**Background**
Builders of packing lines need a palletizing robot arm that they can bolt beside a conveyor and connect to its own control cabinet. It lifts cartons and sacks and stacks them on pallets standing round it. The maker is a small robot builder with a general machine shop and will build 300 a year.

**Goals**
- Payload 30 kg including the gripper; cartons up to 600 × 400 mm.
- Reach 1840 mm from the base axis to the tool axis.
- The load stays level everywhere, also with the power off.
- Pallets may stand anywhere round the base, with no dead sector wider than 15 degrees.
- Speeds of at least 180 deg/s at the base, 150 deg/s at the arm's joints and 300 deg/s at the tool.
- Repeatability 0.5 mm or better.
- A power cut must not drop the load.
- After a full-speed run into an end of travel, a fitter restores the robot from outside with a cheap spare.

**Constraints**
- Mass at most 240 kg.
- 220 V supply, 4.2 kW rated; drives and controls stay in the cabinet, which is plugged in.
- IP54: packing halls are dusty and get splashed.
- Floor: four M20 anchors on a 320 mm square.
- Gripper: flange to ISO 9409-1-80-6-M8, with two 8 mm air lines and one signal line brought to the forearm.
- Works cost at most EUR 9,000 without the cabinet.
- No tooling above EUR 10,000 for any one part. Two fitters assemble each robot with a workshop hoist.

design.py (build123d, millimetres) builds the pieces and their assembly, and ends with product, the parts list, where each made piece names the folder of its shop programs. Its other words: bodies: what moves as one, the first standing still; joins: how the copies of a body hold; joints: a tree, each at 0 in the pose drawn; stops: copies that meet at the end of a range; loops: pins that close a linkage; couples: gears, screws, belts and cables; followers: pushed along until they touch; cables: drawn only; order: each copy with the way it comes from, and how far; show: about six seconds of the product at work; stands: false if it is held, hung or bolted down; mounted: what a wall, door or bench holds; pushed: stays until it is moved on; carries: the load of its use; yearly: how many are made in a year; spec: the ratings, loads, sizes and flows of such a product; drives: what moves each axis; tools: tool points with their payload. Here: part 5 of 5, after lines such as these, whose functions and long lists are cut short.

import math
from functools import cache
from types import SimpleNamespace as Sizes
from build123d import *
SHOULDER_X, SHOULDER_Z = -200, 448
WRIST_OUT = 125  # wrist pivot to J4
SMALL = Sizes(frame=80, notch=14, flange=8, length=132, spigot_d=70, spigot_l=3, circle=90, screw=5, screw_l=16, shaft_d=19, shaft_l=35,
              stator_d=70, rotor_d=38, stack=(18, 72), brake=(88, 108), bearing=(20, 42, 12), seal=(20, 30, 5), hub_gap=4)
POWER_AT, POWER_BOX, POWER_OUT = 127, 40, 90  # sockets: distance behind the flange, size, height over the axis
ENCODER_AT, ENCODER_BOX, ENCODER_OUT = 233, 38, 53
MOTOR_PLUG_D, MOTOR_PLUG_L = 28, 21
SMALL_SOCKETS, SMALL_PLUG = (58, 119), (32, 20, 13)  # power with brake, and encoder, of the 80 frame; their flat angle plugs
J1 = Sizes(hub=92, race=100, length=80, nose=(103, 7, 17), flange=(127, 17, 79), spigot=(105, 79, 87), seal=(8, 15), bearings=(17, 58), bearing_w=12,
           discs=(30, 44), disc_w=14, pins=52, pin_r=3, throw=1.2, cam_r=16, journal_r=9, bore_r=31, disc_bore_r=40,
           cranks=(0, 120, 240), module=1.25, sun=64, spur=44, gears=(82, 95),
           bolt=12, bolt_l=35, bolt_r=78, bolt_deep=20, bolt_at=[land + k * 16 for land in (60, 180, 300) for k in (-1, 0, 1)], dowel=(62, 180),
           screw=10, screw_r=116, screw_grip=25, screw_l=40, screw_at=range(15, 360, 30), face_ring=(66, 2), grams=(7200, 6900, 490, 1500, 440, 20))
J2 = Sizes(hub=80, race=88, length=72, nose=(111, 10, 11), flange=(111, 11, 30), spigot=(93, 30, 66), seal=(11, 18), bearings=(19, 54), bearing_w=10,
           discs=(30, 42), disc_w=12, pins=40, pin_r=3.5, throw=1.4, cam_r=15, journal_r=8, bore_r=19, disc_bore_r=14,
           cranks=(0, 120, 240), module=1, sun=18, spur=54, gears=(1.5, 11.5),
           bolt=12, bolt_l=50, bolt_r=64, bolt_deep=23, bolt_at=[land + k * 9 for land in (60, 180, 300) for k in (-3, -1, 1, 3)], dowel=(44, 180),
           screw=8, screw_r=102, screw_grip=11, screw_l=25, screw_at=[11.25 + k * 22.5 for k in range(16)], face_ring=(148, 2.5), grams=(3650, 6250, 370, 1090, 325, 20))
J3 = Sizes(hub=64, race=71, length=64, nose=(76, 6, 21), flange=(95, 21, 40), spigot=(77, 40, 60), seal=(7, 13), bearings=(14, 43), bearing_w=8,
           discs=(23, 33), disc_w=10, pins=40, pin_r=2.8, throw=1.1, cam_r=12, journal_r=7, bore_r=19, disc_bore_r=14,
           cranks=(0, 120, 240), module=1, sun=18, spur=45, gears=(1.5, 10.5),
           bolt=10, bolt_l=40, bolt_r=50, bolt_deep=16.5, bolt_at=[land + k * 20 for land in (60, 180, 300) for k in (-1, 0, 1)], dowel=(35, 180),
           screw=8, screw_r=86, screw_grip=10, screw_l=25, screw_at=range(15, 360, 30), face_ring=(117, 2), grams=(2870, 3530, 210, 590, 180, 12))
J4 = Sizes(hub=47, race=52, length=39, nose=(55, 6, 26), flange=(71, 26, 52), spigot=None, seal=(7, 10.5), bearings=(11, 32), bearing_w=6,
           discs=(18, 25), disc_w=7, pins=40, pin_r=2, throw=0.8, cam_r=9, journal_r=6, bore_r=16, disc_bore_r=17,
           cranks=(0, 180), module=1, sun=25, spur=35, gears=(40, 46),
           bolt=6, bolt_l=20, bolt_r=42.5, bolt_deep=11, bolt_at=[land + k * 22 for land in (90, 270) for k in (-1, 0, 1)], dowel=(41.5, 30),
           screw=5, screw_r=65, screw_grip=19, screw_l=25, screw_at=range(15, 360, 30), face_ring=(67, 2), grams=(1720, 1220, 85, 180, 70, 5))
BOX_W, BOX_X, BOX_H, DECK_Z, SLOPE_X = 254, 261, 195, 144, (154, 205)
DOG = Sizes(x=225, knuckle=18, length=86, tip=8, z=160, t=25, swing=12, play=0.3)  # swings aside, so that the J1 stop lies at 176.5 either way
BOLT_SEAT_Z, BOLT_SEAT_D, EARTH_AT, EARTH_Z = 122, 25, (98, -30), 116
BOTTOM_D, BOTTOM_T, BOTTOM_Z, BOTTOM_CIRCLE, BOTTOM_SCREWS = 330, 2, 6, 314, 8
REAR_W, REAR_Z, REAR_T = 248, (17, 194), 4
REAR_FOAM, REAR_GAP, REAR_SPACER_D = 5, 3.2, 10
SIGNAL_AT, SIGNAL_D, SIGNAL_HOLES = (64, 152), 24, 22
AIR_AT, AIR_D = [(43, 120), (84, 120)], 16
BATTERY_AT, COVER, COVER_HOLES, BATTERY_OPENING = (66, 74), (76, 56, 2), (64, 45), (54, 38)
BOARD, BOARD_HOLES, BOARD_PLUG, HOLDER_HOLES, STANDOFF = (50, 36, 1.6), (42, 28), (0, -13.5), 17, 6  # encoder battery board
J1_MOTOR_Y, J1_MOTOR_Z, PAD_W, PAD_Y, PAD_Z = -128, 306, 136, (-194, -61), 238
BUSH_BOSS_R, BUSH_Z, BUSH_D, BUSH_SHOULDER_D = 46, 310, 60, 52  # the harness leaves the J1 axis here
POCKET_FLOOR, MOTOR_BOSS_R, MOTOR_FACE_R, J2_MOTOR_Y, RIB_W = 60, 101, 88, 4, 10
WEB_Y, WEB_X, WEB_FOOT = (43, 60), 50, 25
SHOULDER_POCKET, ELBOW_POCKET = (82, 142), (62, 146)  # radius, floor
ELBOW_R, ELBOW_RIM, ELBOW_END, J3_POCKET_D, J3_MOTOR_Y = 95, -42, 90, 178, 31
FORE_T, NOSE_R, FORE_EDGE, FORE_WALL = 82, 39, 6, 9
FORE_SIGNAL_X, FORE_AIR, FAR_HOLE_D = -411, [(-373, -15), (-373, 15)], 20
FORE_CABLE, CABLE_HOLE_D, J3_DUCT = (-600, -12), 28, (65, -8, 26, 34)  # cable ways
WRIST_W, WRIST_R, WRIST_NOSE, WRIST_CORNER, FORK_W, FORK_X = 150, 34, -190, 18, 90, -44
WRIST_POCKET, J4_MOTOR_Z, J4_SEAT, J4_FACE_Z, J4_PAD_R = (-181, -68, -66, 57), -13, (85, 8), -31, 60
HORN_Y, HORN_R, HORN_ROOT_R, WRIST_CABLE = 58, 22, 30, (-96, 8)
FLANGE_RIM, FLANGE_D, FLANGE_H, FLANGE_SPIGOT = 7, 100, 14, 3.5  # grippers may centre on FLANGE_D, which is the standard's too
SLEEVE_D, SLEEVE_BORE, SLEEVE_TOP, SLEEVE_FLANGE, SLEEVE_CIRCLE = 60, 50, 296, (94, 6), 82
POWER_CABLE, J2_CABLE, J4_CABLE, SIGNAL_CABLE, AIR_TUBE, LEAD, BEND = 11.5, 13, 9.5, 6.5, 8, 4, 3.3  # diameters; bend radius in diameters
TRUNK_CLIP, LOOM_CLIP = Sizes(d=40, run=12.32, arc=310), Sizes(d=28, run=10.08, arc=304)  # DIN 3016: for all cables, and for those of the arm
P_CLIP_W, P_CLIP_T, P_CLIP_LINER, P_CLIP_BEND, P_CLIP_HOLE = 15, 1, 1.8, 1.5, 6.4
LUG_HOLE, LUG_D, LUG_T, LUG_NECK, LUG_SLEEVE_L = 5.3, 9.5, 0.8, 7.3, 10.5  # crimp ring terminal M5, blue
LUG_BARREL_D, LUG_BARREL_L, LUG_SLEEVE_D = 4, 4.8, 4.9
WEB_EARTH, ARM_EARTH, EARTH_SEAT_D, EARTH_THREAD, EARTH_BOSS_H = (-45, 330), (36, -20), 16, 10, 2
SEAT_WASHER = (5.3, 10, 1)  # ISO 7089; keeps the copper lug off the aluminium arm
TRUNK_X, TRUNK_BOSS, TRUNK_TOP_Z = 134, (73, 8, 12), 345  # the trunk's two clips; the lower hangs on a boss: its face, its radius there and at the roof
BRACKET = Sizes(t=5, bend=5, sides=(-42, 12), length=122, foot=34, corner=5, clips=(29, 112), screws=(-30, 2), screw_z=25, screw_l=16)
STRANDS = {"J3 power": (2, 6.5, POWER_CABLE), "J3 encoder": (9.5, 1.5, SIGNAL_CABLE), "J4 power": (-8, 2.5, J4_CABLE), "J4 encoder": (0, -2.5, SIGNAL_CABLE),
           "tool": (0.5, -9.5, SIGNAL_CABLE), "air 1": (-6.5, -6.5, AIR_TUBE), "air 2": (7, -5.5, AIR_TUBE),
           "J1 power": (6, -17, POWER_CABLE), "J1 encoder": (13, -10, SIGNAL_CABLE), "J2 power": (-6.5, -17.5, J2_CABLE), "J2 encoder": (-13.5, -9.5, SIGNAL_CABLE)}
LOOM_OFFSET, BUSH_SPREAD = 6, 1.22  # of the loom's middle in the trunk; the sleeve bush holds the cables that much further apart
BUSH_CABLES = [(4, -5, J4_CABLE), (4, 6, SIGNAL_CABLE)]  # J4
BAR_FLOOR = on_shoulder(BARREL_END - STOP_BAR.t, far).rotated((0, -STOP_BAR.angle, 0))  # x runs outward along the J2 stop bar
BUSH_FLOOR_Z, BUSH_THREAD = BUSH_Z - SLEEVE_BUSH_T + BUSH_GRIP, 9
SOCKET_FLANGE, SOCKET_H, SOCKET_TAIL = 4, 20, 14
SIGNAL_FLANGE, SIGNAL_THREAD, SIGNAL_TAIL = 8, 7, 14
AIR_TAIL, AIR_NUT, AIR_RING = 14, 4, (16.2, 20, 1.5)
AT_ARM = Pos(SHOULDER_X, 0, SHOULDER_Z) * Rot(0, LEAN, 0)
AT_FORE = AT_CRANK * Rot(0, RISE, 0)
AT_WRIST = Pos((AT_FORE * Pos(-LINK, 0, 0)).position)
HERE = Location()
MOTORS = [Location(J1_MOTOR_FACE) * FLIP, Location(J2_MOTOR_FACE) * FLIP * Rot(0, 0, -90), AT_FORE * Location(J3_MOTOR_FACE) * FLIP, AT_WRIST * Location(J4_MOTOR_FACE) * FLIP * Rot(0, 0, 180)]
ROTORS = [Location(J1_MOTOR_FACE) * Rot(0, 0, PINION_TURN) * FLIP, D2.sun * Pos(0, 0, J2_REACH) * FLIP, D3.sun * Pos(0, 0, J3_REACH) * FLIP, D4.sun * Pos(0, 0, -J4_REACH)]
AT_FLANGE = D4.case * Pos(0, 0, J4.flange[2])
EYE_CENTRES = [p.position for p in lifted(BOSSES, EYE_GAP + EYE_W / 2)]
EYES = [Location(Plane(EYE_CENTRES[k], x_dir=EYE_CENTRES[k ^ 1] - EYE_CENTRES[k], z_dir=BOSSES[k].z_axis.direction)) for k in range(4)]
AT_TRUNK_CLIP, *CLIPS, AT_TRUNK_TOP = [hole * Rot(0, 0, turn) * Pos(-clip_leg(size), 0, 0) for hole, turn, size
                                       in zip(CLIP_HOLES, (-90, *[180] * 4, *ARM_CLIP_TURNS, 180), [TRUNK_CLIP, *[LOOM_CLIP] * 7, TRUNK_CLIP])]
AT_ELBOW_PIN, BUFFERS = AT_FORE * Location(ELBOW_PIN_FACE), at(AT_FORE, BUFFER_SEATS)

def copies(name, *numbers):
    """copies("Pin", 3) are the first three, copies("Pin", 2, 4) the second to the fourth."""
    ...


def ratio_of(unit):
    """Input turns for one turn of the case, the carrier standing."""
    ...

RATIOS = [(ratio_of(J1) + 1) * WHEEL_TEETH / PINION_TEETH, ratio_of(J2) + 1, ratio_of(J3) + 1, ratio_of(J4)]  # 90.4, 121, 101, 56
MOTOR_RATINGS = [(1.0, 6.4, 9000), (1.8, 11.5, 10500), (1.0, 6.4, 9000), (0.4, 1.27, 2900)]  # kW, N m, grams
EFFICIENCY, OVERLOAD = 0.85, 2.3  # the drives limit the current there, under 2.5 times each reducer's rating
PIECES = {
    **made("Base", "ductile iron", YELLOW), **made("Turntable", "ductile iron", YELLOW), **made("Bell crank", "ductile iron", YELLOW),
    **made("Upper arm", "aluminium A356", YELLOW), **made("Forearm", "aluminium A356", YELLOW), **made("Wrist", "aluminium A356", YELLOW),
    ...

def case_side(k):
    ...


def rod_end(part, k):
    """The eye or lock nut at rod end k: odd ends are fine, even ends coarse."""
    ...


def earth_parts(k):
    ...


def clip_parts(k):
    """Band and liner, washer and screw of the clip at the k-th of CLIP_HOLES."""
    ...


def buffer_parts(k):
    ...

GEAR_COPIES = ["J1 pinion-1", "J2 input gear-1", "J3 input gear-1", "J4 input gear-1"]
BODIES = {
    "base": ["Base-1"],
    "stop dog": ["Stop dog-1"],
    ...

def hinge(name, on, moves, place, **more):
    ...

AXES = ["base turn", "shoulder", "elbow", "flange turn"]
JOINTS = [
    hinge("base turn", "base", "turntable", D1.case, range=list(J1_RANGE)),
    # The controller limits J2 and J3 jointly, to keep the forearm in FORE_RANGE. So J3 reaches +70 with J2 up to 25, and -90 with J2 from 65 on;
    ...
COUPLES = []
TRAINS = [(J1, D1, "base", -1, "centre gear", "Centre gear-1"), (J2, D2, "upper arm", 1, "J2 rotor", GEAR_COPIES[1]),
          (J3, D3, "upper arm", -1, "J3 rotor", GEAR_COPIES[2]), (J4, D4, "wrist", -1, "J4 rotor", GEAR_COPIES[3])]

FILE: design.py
for k, (unit, drive, carrier, way, sun, sun_copy) in enumerate(TRAINS, 1):  # way: how the carrier turns in its case
    orbits = {"planet": True} if carrier == "upper arm" else {}  # there the motor stands on the case
    step = -(RATIOS[k - 1] / unit.pins if orbits else unit.spur / unit.sun)
    for n, place in enumerate(drive.cranks, 1):
        name, copy = f"J{k} crankshaft {n}", f"J{k} reducer crankshaft-{n}"
        BODIES[name] = [copy]
        JOINTS.append(hinge(name, carrier, name, place * Pos(0, 0, unit.discs[0])))
        if n == 1:
            COUPLES.append({"follows": name, "drive": f"J{k} disc 1", "ratio": -1, "between": [copy, f"J{k} reducer cycloid disc-1"], "unit": True})
            COUPLES.append({"follows": sun, "drive": name, "ratio": step, "between": [sun_copy, copy], **orbits})
        else:
            COUPLES.append({"follows": name, "drive": sun, "ratio": 1 / step, "between": [copy, sun_copy], **orbits})
    for n, side in ((1, 1), (2, -1)):
        name, copy = f"J{k} disc {n}", f"J{k} reducer cycloid disc-{n}"
        BODIES[name] = [copy]
        JOINTS.append(hinge(name, f"J{k} crankshaft 1", name, drive.cranks[0] * Pos(side * unit.throw, 0, unit.discs[n - 1])))
        COUPLES.append({"follows": name, "drive": AXES[k - 1], "ratio": way * unit.pins, "between": [copy, f"J{k} reducer case-1"], "unit": True})
COUPLES.append({"follows": "J1 rotor", "drive": "centre gear", "ratio": -RATIOS[0] / ratio_of(J1), "between": ["J1 pinion-1", "Centre wheel-1"], "planet": True})

JOINS = [
    ["Stop sleeve-1", "Stop pin-1", "press"], ["Centre wheel-1", "Centre gear-1", "press"], ["Centre bearing inner ring-1", "Centre gear-1", "press"],
    ["Stop sleeve-2", "Elbow stop pin-1", "press"], ["Stop bar sleeve-1", "Stop bar-1", "press"],
    ["Sleeve bush-1", "Turntable-1", "press"], ["Cable bush-1", "Forearm-1", "press"], ["Cable bush-2", "Wrist-1", "press"],
    ["Sleeve seal-1", "Turntable-1", "press"], ["J4 input seal-1", "Wrist-1", "press"],
    ["Pivot seal-1", "Bell crank-1", "press"], ["Pivot seal-2", "Forearm-1", "press"], ["Pivot seal-3", "Forearm-1", "press"],
    *[[f"Taper bearing outer ring-{k}", "Bell crank-1" if k < 3 else "Forearm-1", "press"] for k in range(1, 5)],
    *[[f"Eye bearing outer ring-{k}", rod_end("eye", k), "press"] for k in range(1, 5)],
    *[[f"Carrier dowel-{k}", f"J{k} reducer carrier-1", "press"] for k in range(1, 5)],
    *[[copy, "Battery cover-1", "press"] for copy in copies("Board standoff", 4)],  # clinched: the sheet flows into an undercut behind a hexagon head
]


# ================================================================ harness
# The drives, the fuses of each rail, the motors' overload guards, the 24 V supply and the two-channel stop circuit are in the cabinet;
#   the stop cuts the drives and lets the brakes close.
# Rails: motor phases 3 x 220 V from the servo drives, through the power socket (40 A contacts); brakes 24 V 3.2 A from the cabinet's
#   brake outputs, through the same socket (10 A contacts); encoders 5 V 0.6 A from the drives, through the encoder socket;
#   encoder back-up 3.6 V 0.3 mA from the battery board; tool 24 V 2 A from the cabinet's I/O, through the signal sockets.
# J1 motor 6.4 A, 15 A peak, brake 0.9 A: drive 1, J1 power cable 4 x 1.5 + 2 x 0.5 mm2; encoder: drive 1, J1 encoder cable 3 x 2 x 0.2 mm2
# J2 motor 12.8 A, 30 A peak, brake 0.9 A: drive 2, J2 power cable 4 x 2.5 + 2 x 0.5 mm2 (14.6 A in the bundle); encoder: drive 2, J2 encoder cable
# J3 motor 6.4 A, 15 A peak, brake 0.9 A: drive 3, J3 power cable 4 x 1.5 + 2 x 0.5 mm2; encoder: drive 3, J3 encoder cable
# J4 motor 2.6 A, 6 A peak, brake 0.5 A: drive 4, J4 power cable 4 x 0.75 + 2 x 0.35 mm2; encoder: drive 4, J4 encoder cable
# Earth: 2.5 mm2 from the power socket to a screw of its own in the base; turntable, forearm and wrist through their motors' frames and
#   power cables; the upper arm by a jumper across J2.
# The battery lead's five cores are spliced to the encoder cables behind the encoder socket; it is drawn as one lead to that socket
# The harness is made up and tested on the rear plate, and laid in before its clips and slit bushes are shut; only the shells of the
#   two J3 plugs go on afterwards, past their duct. The order omits it
# J1 twists the trunk between its two clips. There the cables lie loose and greased, straight down the sleeve and round one bend of 125, clear of
#   the base's walls and floor. That is 0.32 m for 175 degrees, or 540 deg/m; they are robot torsion cables, rated for 450 degrees on 0.5 m.
# From the web's bracket to the forearm's, seven of them run in one sheath, with free loops of 0.52 m at the shoulder and 0.82 m at the
#   elbow. Both loops stay beyond the upper arm and the crank; the sheath is not drawn
TRUNK_BEND, RISER_BEND, LOOM_BEND, WRIST_BEND = 125, 50, 100, 60  # the riser does not move; the loom's bend is over 3 of its diameters
OVER_MOTOR, WRIST_LOOP_Y, WRIST_LANE_Y, LOOM_LAY = 72, 145, 48, 45
FRAMES = {"base": HERE, "turntable": HERE, "upper arm": AT_ARM, "forearm": AT_FORE, "wrist": AT_WRIST}


def on(body, *points):
    """Corners of a cable's way, given in the frame of that body's casting."""
    return [(body, (FRAMES[body] * Pos(*p)).position) for p in points]


def held(body, clip, size, *spots):
    """Corners on the axis of a clip, that far along it."""
    return [(body, (clip * Pos(0, y, size.d / 2 + P_CLIP_LINER + P_CLIP_T)).position) for y in spots]


def bent(way, radius):
    """The stations (body, point, heading) of a way that runs straight from corner to corner, with a bend at each."""
    heads = [(b[1] - a[1]).normalized() for a, b in zip(way, way[1:])]
    stations = [(*way[0], heads[0])]
    for (body, point), before, after in zip(way[1:], heads, heads[1:]):
        lead = radius * math.tan(math.radians(before.get_angle(after)) / 2)
        start, (last_body, last, _) = point - before * lead, stations[-1]
        if body == last_body or (start - last).length > radius:  # across a joint, the bend itself is the stretch that flexes
            stations.append((body, start, before))
        stations.append((body, point + after * lead, after))
    return stations + [(*way[-1], heads[-1])]


def strand(stations, x, y, lay=0):
    """One cable of a bundle that starts upright; it keeps its place in the section, which turns by lay degrees a metre."""
    offset, result = Vector(x, y), []
    for (_, start, last), (body, point, head) in zip(stations[:1] + stations, stations):
        if last.get_angle(head) > 0.01:
            offset = offset.rotate(Axis((0, 0, 0), last.cross(head)), last.get_angle(head))
        offset = offset.rotate(Axis((0, 0, 0), head), lay * (point - start).length / 1000)
        result.append((body, point + offset, head))
    return result


def cable(d, stations, finish="black rubber"):
    return {"d": d, "finish": finish, "through": [[body, list(point), list(head)] for body, point, head in stations]}


TAIL_X = BOX_X + REAR_GAP + REAR_T - SOCKET_TAIL
PLUG_AXIS = MOTOR_PLUG_L - 7  # where a cable leaves its angle plug, over the socket's face
POWER_X, ENCODER_X, PLUG_R = POWER_OUT + PLUG_AXIS, ENCODER_OUT + PLUG_AXIS, MOTOR_PLUG_D / 2
J4_PLUG_X = -WRIST_OUT - (SMALL.frame + SMALL_PLUG[2]) / 2
TRUNK = bent(on("base", (0, 0, SLEEVE_TOP)) + held("base", AT_TRUNK_CLIP, TRUNK_CLIP, -TRUNK_X, 10), TRUNK_BEND)[1:]
RISER = bent(on("turntable", (0, LOOM_OFFSET, TRUNK_TOP_Z), (0, LOOM_OFFSET, TRUNK_TOP_Z + 14))
             + held("turntable", CLIPS[0], LOOM_CLIP, LOOM_OFFSET - WEB_Y[1] - BRACKET.clips[0], 0), RISER_BEND)
SHOULDER_LOOP = held("turntable", CLIPS[1], LOOM_CLIP, 70) + on("turntable", (-125, 349, 419)) + on("upper arm", (-33, 273, 73)) + held("upper arm", CLIPS[4], LOOM_CLIP, 55)
ELBOW_LOOP = held("upper arm", CLIPS[6], LOOM_CLIP, -85) + on("upper arm", (34, 365, 785)) + on("forearm", (-185, 455, 75)) + held("forearm", CLIPS[3], LOOM_CLIP, 115)
LOOM = RISER + bent(held("turntable", CLIPS[0], LOOM_CLIP, 0) + SHOULDER_LOOP + held("upper arm", CLIPS[4], LOOM_CLIP, -35) + held("upper arm", CLIPS[5], LOOM_CLIP, 45, -35)
                    + held("upper arm", CLIPS[6], LOOM_CLIP, 35) + ELBOW_LOOP + held("forearm", CLIPS[2], LOOM_CLIP, -10), LOOM_BEND)[1:]


def from_socket(y, z, x=TAIL_X):
    return on("base", (x, y, z), (TAIL_X - 25, y, z))


def harness(name, socket, ahead, corners, *beyond, finish="black rubber"):
    """From its socket through trunk, sleeve bush and upper clip and, if it serves the arm, the loom; then that far ahead, round its own corners and through the stations beyond."""
    x, y, d = STRANDS[name]
    trunk = [(body, point, -head) for body, point, head in strand(TRUNK, x, y + LOOM_OFFSET)[::-1]]
    _, entry, head = trunk[0]
    stations = bent(socket + [("base", entry - head * 25), ("base", entry)], BEND * d)[:-1] + trunk
    stations += [("turntable", Vector(spread * x, spread * (y + LOOM_OFFSET), z), Vector(0, 0, 1)) for spread, z in ((BUSH_SPREAD, BUSH_FLOOR_Z), (BUSH_SPREAD, BUSH_Z), (1, TRUNK_TOP_Z))]
    if not name.startswith(("J1", "J2")):
        stations += strand(LOOM, x, y, LOOM_LAY)[1:]
    body, end, head = stations[-1]
    return cable(d, stations + bent([(body, end), (body, end + head * ahead), *corners], BEND * d)[1:] + list(beyond), finish)


def to_j4(k, name, socket, ahead, corner):
    """Along the forearm and out through its bush, in a loop round the far ear, and through the wrist's bush to the motor."""
    dx, dz, d = BUSH_CABLES[k]
    (x0, z0), (x1, z1), height = (FORE_CABLE[0] + dx, FORE_CABLE[1] + dz), (WRIST_CABLE[0] + dx, WRIST_CABLE[1] + dz), J4_MOTOR_Z + SMALL_SOCKETS[k]
    out, back = on("forearm", (x0, FORE_T / 2, z0)), on("wrist", (x1, WRIST_W / 2 + 5, z1))
    loop = bent(out + on("forearm", (x0, WRIST_LOOP_Y, z0)) + on("wrist", (x1, WRIST_LOOP_Y, z1)) + back, WRIST_BEND)
    end = bent(back + on("wrist", (x1, WRIST_LANE_Y, z1), (J4_PLUG_X, WRIST_LANE_Y, height), (J4_PLUG_X, SMALL_PLUG[0] / 2, height)), BEND * d)
    return harness(name, socket, ahead, on("forearm", corner, (x0, corner[1], z0)) + out, *loop[1:], *end[1:])


J1_POWER_Z, J1_ENCODER_Z, J2_POWER_Y, J2_ENCODER_Y = J1_MOTOR_Z + POWER_AT, J1_MOTOR_Z + ENCODER_AT, J2_MOTOR_Y - POWER_AT, J2_MOTOR_Y - ENCODER_AT
J3_POWER_Y, J3_ENCODER_Y = J3_MOTOR_Y - POWER_AT, J3_MOTOR_Y - ENCODER_AT
WEB_LEAD_Y, ARM_LEAD_Y = WEB_Y[1] + EARTH_BOSS_H + LUG_BARREL_D / 2, SHOULDER_POCKET[1] + SEAT_WASHER[2] + LUG_BARREL_D / 2
CABLES = [
    harness("J1 power", from_socket(0, 116), 40, on("turntable", (POWER_X, -50, J1_POWER_Z), (POWER_X, J1_MOTOR_Y + PLUG_R, J1_POWER_Z))),
    harness("J1 encoder", from_socket(-87, 122), 22, on("turntable", (ENCODER_X, -10, 390), (ENCODER_X, -10, 450), (ENCODER_X, -45, J1_ENCODER_Z), (ENCODER_X, J1_MOTOR_Y + PLUG_R, J1_ENCODER_Z))),
    harness("J2 power", from_socket(-16, 80), 52, on("turntable", (-68, -58, 400), (-110, J2_POWER_Y, 410), (-110, J2_POWER_Y, SHOULDER_Z + POWER_X),
                                                     (SHOULDER_X + PLUG_R, J2_POWER_Y, SHOULDER_Z + POWER_X))),
    harness("J2 encoder", from_socket(-85, 92), 32, on("turntable", (-76, -54, 375), (-122, -120, 385), (-124, J2_ENCODER_Y, 400), (-124, J2_ENCODER_Y, SHOULDER_Z + ENCODER_X),
                                                        (SHOULDER_X + PLUG_R, J2_ENCODER_Y, SHOULDER_Z + ENCODER_X))),
    harness("J3 power", from_socket(4, 72), 62, on("forearm", (-265, -3, 54), (-100, -3, OVER_MOTOR), (20, -3, OVER_MOTOR), (20, J3_POWER_Y, OVER_MOTOR),
                                                   (POWER_X, J3_POWER_Y, OVER_MOTOR), (POWER_X, J3_POWER_Y, PLUG_R))),
    harness("J3 encoder", from_socket(-65, 92), 76, on("forearm", (-280, -16, 52), (-110, -16, OVER_MOTOR), (0, -16, OVER_MOTOR), (0, J3_ENCODER_Y, OVER_MOTOR),
                                                       (ENCODER_X, J3_ENCODER_Y, OVER_MOTOR), (ENCODER_X, J3_ENCODER_Y, PLUG_R))),
    to_j4(0, "J4 power", from_socket(-8, 72), 54, (-380, 8, -26)),
    to_j4(1, "J4 encoder", from_socket(-77, 122), 64, (-380, -4, -6)),
    harness("tool", from_socket(*SIGNAL_AT, BOX_X + REAR_GAP - SIGNAL_TAIL), 44, on("forearm", (FORE_SIGNAL_X, 16, 0), (FORE_SIGNAL_X, FORE_WALL + SIGNAL_TAIL - FORE_T / 2, 0))),
    *[harness(f"air {k}", from_socket(*inlet), 58, on("forearm", (x, 2, z), (x, AIR_TAIL - FORE_T / 2, z)), finish="blue plastic")
      for k, inlet, (x, z) in zip((1, 2), AIR_AT, FORE_AIR)],
    cable(LEAD, bent(from_socket(-14, 120) + on("base", (170, EARTH_AT[1], EARTH_Z - 2), (EARTH_AT[0] + LUG_NECK + LUG_SLEEVE_L, EARTH_AT[1], EARTH_Z - 2)), BEND * LEAD), "green plastic"),  # earth
    cable(LEAD, bent(on("turntable", (WEB_EARTH[0] + LUG_NECK + LUG_SLEEVE_L, WEB_LEAD_Y, WEB_EARTH[1]), (-10, WEB_LEAD_Y, WEB_EARTH[1]), (-10, 215, WEB_EARTH[1]),
                        (SHOULDER_X - 10, 225, SHOULDER_Z + ARM_EARTH[1]))
                     + on("upper arm", (-4, ARM_LEAD_Y, ARM_EARTH[1]), (ARM_EARTH[0] - LUG_NECK - LUG_SLEEVE_L, ARM_LEAD_Y, ARM_EARTH[1])), BEND * LEAD), "green plastic"),  # earth across J2
    cable(LEAD, bent(from_socket(BATTERY_AT[0] + BOARD_PLUG[0], BATTERY_AT[1] - BOARD_PLUG[1]) + from_socket(-77, 87)[::-1], BEND * LEAD)),  # battery
]

# ================================================================ order of assembly
ABOVE, BELOW, NEAR, FAR, FRONT, BEHIND = (0, 0, 1), (0, 0, -1), (0, -1, 0), (0, 1, 0), (-1, 0, 0), (1, 0, 0)


def put(what, side=None, travel=50):
    return {"put": [what] if isinstance(what, str) else what} | ({"from": list(side), "travel": travel} if side else {})


def group(name, side, travel, *steps):
    """Built on the bench, then put in as one."""
    return [{"group": name, "steps": list(steps)}, put("@" + name, side, travel)]


def rings(name, *numbers):
    return [f"{name} {ring} ring-{k}" for k in numbers for ring in ("inner", "outer")]


def whole_reducer(k, unit):
    name = f"J{k} reducer"
    return [*case_side(k), f"{name} carrier-1", *copies(f"{name} main bearing", 2), *copies(f"{name} crankshaft", len(unit.cranks)), *copies(f"{name} cycloid disc", 2),
            *(rings(f"{name} centre", 1) if unit is J1 else [])]


def reducer_steps(k, unit, side, screws, *more):
    """The reducer takes its O-rings and dowel, and is screwed into its housing from that side."""
    back = [-v for v in side]
    return [*group(f"J{k} reducer", side, 80, put(whole_reducer(k, unit)), put(f"J{k} case O-ring-1", back), put(f"Carrier dowel-{k}", side, 20),
                   put("Sleeve O-ring-1" if unit is J1 else f"J{k} carrier O-ring-1", side, 10), *more), put(screws, side, 100)]


def motor_steps(k, side):
    """The motor takes its key and gear, goes in from that side, is screwed down and plugged in."""
    name, big, shaft = f"J{k} motor", k < 4, [-v for v in side]
    parts = [f"{name} {part}-1" for part in ("housing", "stator", "rotor", "brake", "encoder", "seal", "cap")[:7 if big else 6]] + copies(f"{name} bearing", 2)
    bench = [put(parts), put(f"Motor key-{k}", ROTORS[k - 1].x_axis.direction, 15), put(GEAR_COPIES[k - 1], shaft), put(f"J{k} gear screw-1", shaft, 90)]
    screws, plugs = (copies("Motor screw", 4 * k - 3, 4 * k), [f"Power plug-{k}", f"Encoder plug-{k}"]) if big else (copies("J4 motor screw", 4), ["J4 power plug-1", "J4 encoder plug-1"])
    outward = MOTORS[k - 1].x_axis.direction
    return [*group(name, side, 180, *bench, *[put(f"Motor O-ring-{k}", shaft, 130)] * big), put(screws, side, 220), put(plugs, outward, 20),
            *[put(copies("J4 plug screw", 4), outward, 30)] * (not big)]


def eye_steps(k):
    """The eye takes its bearing and its spacer, and goes onto the rod behind its lock nut."""
    mouth, outward = EYES[k - 1].z_axis.direction, -EYES[k - 1].x_axis.direction
    return [put(rod_end("lock nut", k), outward),
            *group(f"eye {k}", outward, 50, put(rod_end("eye", k)), put(rings("Eye bearing", k), mouth, 30), put(f"Eye circlip-{k}", mouth, 20), put(f"Eye spacer-{k}", -mouth, 10))]


def pin_steps(k):
    """The pin takes its cap, goes through the eye into the boss, and is drawn tight from behind."""
    mouth = EYES[k - 1].z_axis.direction
    return [*group(f"pin {k}", mouth, 60, put(f"Rod pin-{k}"), put(f"Pin cap-{k}", mouth, 20), put(f"Pin cap screw-{k}", mouth, 30)), put(f"Pin screw-{k}", -mouth, 80)]


def rod_steps(number, name, side, first, second):
    """The rod slides in sideways and is pinned at one end after the other."""
    return [*group(name, side, 60, put(f"Rod-{number}"), *eye_steps(first), *eye_steps(second)), *pin_steps(first), *pin_steps(second)]


def clip_steps(k, side, travel=20):
    return [put(what, side, travel) for what in (clip_parts(k)[:2], *clip_parts(k)[2:])]


def bracket_steps(k, side):
    """The bracket takes its clips from that side, and is screwed to its wall."""
    return [*group(f"loom bracket {k}", FAR, 40, put(f"Loom bracket-{k}"), *clip_steps(2 * k, side), *clip_steps(2 * k + 1, side)), put(copies("Bracket screw", 2 * k - 1, 2 * k), FAR, 30)]


def earth_steps(k, side, travel):
    return [put(what, side, travel) for what in (earth_parts(k)[:2], *earth_parts(k)[2:])]


FORE_AXIS, FORE_UP = -AT_FORE.x_axis.direction, AT_FORE.z_axis.direction
# Grease goes in last, through each reducer until it shows at the plug on the other side; the rods are then set until the flange is level,
# and locked. The order omits both
ORDER = [
    put("Turntable-1"), *group("stop pin", BELOW, 50, put("Stop pin-1"), put("Stop sleeve-1", BELOW, 70)), put("Stop set screw-1", FAR, 20), put("Sleeve seal-1", BELOW, 80),
    *reducer_steps(1, J1, BELOW, copies("J1 case screw", 12),
                   *group("centre gear", ABOVE, 40, put("Centre gear-1"), put("Centre wheel-1", ABOVE, 40), put(rings("Centre bearing", 1), ABOVE, 20)), put("Centre wave washer-1", ABOVE, 10)),
    put("Cable sleeve-1", BELOW, 170), put(copies("Sleeve screw", 4), BELOW),
    *group("base", BELOW, 60, put("Base-1"), *earth_steps(1, BELOW, 130), *clip_steps(1, BELOW, 130), put("Drain O-ring-1", ABOVE, 10), put("Grease plug-7", FAR, 20),
           put("Stop dog-1", ABOVE, 40), put("Dog screw-1", ABOVE, 60)),
    put(copies("J1 carrier bolt", 9), BELOW, 170),
    put("Bottom gasket-1", BELOW, 10), put("Bottom cover-1", BELOW, 10), put(copies("Panel screw", 13, 12 + BOTTOM_SCREWS), BELOW, 20),
    put("Grease plug-1", NEAR, 20), put(copies("Grease plug", 2, 3), ABOVE, 300),
    put("Sleeve bush-1", ABOVE, 20), put("Bush ring-1", ABOVE, 20), put(copies("Bush ring screw", 2), ABOVE, 20),
    put("Clip spacer-2", NEAR, 20), *clip_steps(9, NEAR, 40), *bracket_steps(1, ABOVE),

    *reducer_steps(2, J2, FAR, copies("Case screw", 16)), *earth_steps(2, FAR, 100),
    *group("stop bar", FAR, 40, put("Stop bar-1"), put("Stop bar sleeve-1", -BAR_FLOOR.x_dir, 70)), put("Stop bar screw-1", FAR),
    *group("upper arm", FAR, 100, put("Upper arm-1"), put(copies("J2 bolt O-ring", 12) + copies("J3 bolt O-ring", 9), NEAR, 30),
           put(copies("Grease plug", 8, 9), FAR, 60), put("Earth seat washer-1", FAR, 60), *earth_steps(3, FAR, 60),
           *clip_steps(6, FAR), *clip_steps(7, FAR), put("Clip spacer-1", FAR, 20), *clip_steps(8, FAR, 40)),
    put("Clamp ring-1", FAR, 60), put(copies("J2 carrier bolt", 12), FAR, 100), put("Grease plug-4", NEAR, 100), *motor_steps(2, NEAR),

    *group("forearm", NEAR, 90, put("Forearm-1"), *reducer_steps(3, J3, FAR, copies("Case screw", 17, 28)), put("Grease plug-5", NEAR, 100),
           *[put(buffer_parts(k), place.z_axis.direction, 25) for k, place in enumerate(BUFFERS, 1)],
           *[put(what, side) for k, side in ((2, NEAR), (3, FAR)) for what in (f"Pivot circlip-{k}", rings("Taper bearing", k + 1), f"Pivot seal-{k}")],
           put(copies("Air port", 2), NEAR, 20), {"put": ["Signal socket-2", "Signal socket gasket-2"], "path": [[0, 32, 0], list(FORE_AXIS * 90), [0, 80, 0]]}, put(copies("Tool socket screw", 4), NEAR, 20),
           *bracket_steps(2, -FORE_UP)),
    put("Elbow stub-1", FAR), put(copies("J3 carrier bolt", 9), FAR, 80), *motor_steps(3, NEAR),
    *group("elbow stop pin", FAR, 80, put("Elbow stop pin-1"), put("Stop sleeve-2", FAR, 70)), put("Stop set screw-2", FORE_UP, 20),

    *group("wrist", FORE_AXIS, 100, put("Wrist-1"), put("Wrist grease plug-1", FRONT, 20),
           *group("J4 reducer", BELOW, 30, put(whole_reducer(4, J4)), put("Carrier dowel-4", ABOVE, 20), put("J4 carrier O-ring-1", ABOVE, 10), put("Flange O-ring-1", BELOW, 10),
                  put("Tool flange-1", BELOW, 20), put(copies("J4 case screw", 12), ABOVE), put("Grease plug-6", BELOW, 20)),
           put(copies("J4 carrier washer", 6), ABOVE, 70), put(copies("J4 carrier bolt", 6), ABOVE, 90), put("J4 input seal-1", ABOVE, 70), put("J4 motor O-ring-1", ABOVE, 70), *motor_steps(4, ABOVE)),
    put(copies("Cable bush", 2), FAR, 15),
    *group("near trunnion", NEAR, 70, put("Wrist trunnion-1"), put("Preload ring-2", FAR, 30)), *group("far trunnion", FAR, 70, put("Wrist trunnion-2"), put("Preload ring-3", NEAR, 30)),
    put(copies("Cap screw", 5, 8), NEAR, 20), put(copies("Cap screw", 9, 12), FAR, 20),

    *group("crank", FAR, 80, put("Bell crank-1"), put("Pivot circlip-1", FAR, 30), put(rings("Taper bearing", 1), NEAR), put("Pivot seal-1", NEAR, 20)),
    put("Preload ring-1", FAR), put(rings("Taper bearing", 2), FAR), put("Bearing retainer-1", FAR, 20), put("Retainer screw-1", FAR),
    put("Cap gasket-1", FAR, 10), put("Crank cap-1", FAR, 20), put(copies("Cap screw", 4), FAR, 20),
    *rod_steps(1, "rear rod", BEHIND, 1, 2), *rod_steps(2, "top rod", ABOVE, 3, 4), *motor_steps(1, ABOVE),

    *group("rear gasket", BEHIND, 10, put("Rear gasket-1"), put(copies("Gasket spacer", 4), BEHIND, 10)),
    *group("rear plate", BEHIND, 30, put("Rear plate-1"), put(["Power socket gasket-1", "Encoder socket gasket-1", *copies("Bulkhead sealing ring", 2)], BEHIND, 10),
           put(["Power socket-1", "Encoder socket-1", *copies("Air bulkhead", 2)], BEHIND, 30), put(copies("Panel screw", 8), BEHIND, 30),
           put(["Signal socket-1", "Signal socket gasket-1"], FRONT, 20), put(copies("Bulkhead nut", 2), FRONT, 20), put(copies("Signal socket screw", 4), BEHIND, 20)),
    put(copies("Rear plate screw", 4), BEHIND, 30), put("Cover gasket-1", BEHIND, 10),
    *group("battery", BEHIND, 40, put("Battery cover-1"), put(copies("Board standoff", 4), BEHIND, 15), put("Battery board-1", FRONT, 10), put(copies("Small screw", 4), FRONT, 30)),
    put(copies("Panel screw", 9, 12), BEHIND, 30),
]

product = {
    "name": "Four-axis palletizing robot, 30 kg",
    "yearly": 300,
    "pieces": PIECES,
    "bodies": BODIES,
    "joins": JOINS,
    "joints": JOINTS,
    "loops": [{"between": [rod, body], "at": list(EYE_CENTRES[k]), "axis": [0, 1, 0]} for rod, body, k in (("rear rod", "crank", 1), ("top rod", "wrist", 3))],
    "couples": COUPLES,
    "followers": [{"joint": "stop dog", "between": ["Stop dog-1", "Stop sleeve-1"], "pushed": True}],
    "stops": [{"joint": "stop dog", "at": way * DOG.swing, "between": ["Stop dog-1", "Base-1"]} for way in (-1, 1)],
    "drives": [{"joint": joint, "by": [f"J{k + 1} motor stator-1", f"J{k + 1} motor rotor-1"], "rated": round(torque * ratio * EFFICIENCY),
                "peak": round(torque * ratio * EFFICIENCY * OVERLOAD), "speed": speed, "brake": True}
               for k, (joint, (_, torque, _), ratio, speed) in enumerate(zip(AXES, MOTOR_RATINGS, RATIOS, (200, 175, 175, 360)))],
    "tools": [{"on": "Tool flange-1", "at": list((AT_FLANGE * Pos(0, 0, FLANGE_H)).position), "payload_kg": 30}],
    "carries": [{"on": ["Tool flange-1"], "newtons": 300}],
    "cables": CABLES,
    "order": ORDER,
    "show": [
        {"move": {"shoulder": 38, "elbow": -8}, "seconds": 1.1},
        {"move": {"shoulder": 5, "elbow": -8}, "seconds": 0.9},
        {"move": {"base turn": 100, "flange turn": 180}, "seconds": 1.2},
        {"move": {"shoulder": 64, "elbow": -22}, "seconds": 1.2},
        {"move": {"shoulder": 0, "elbow": 0}, "seconds": 1.1},
        {"move": {"base turn": 0, "flange turn": 0}, "seconds": 1.1},
    ],
    "stands": False,
    "mounted": ["Base-1"],  # by four M20 anchors, inside a fence
    "spec": {"grams": 240000, "volts": 220, "watts": 4200, "ip": 54},
}
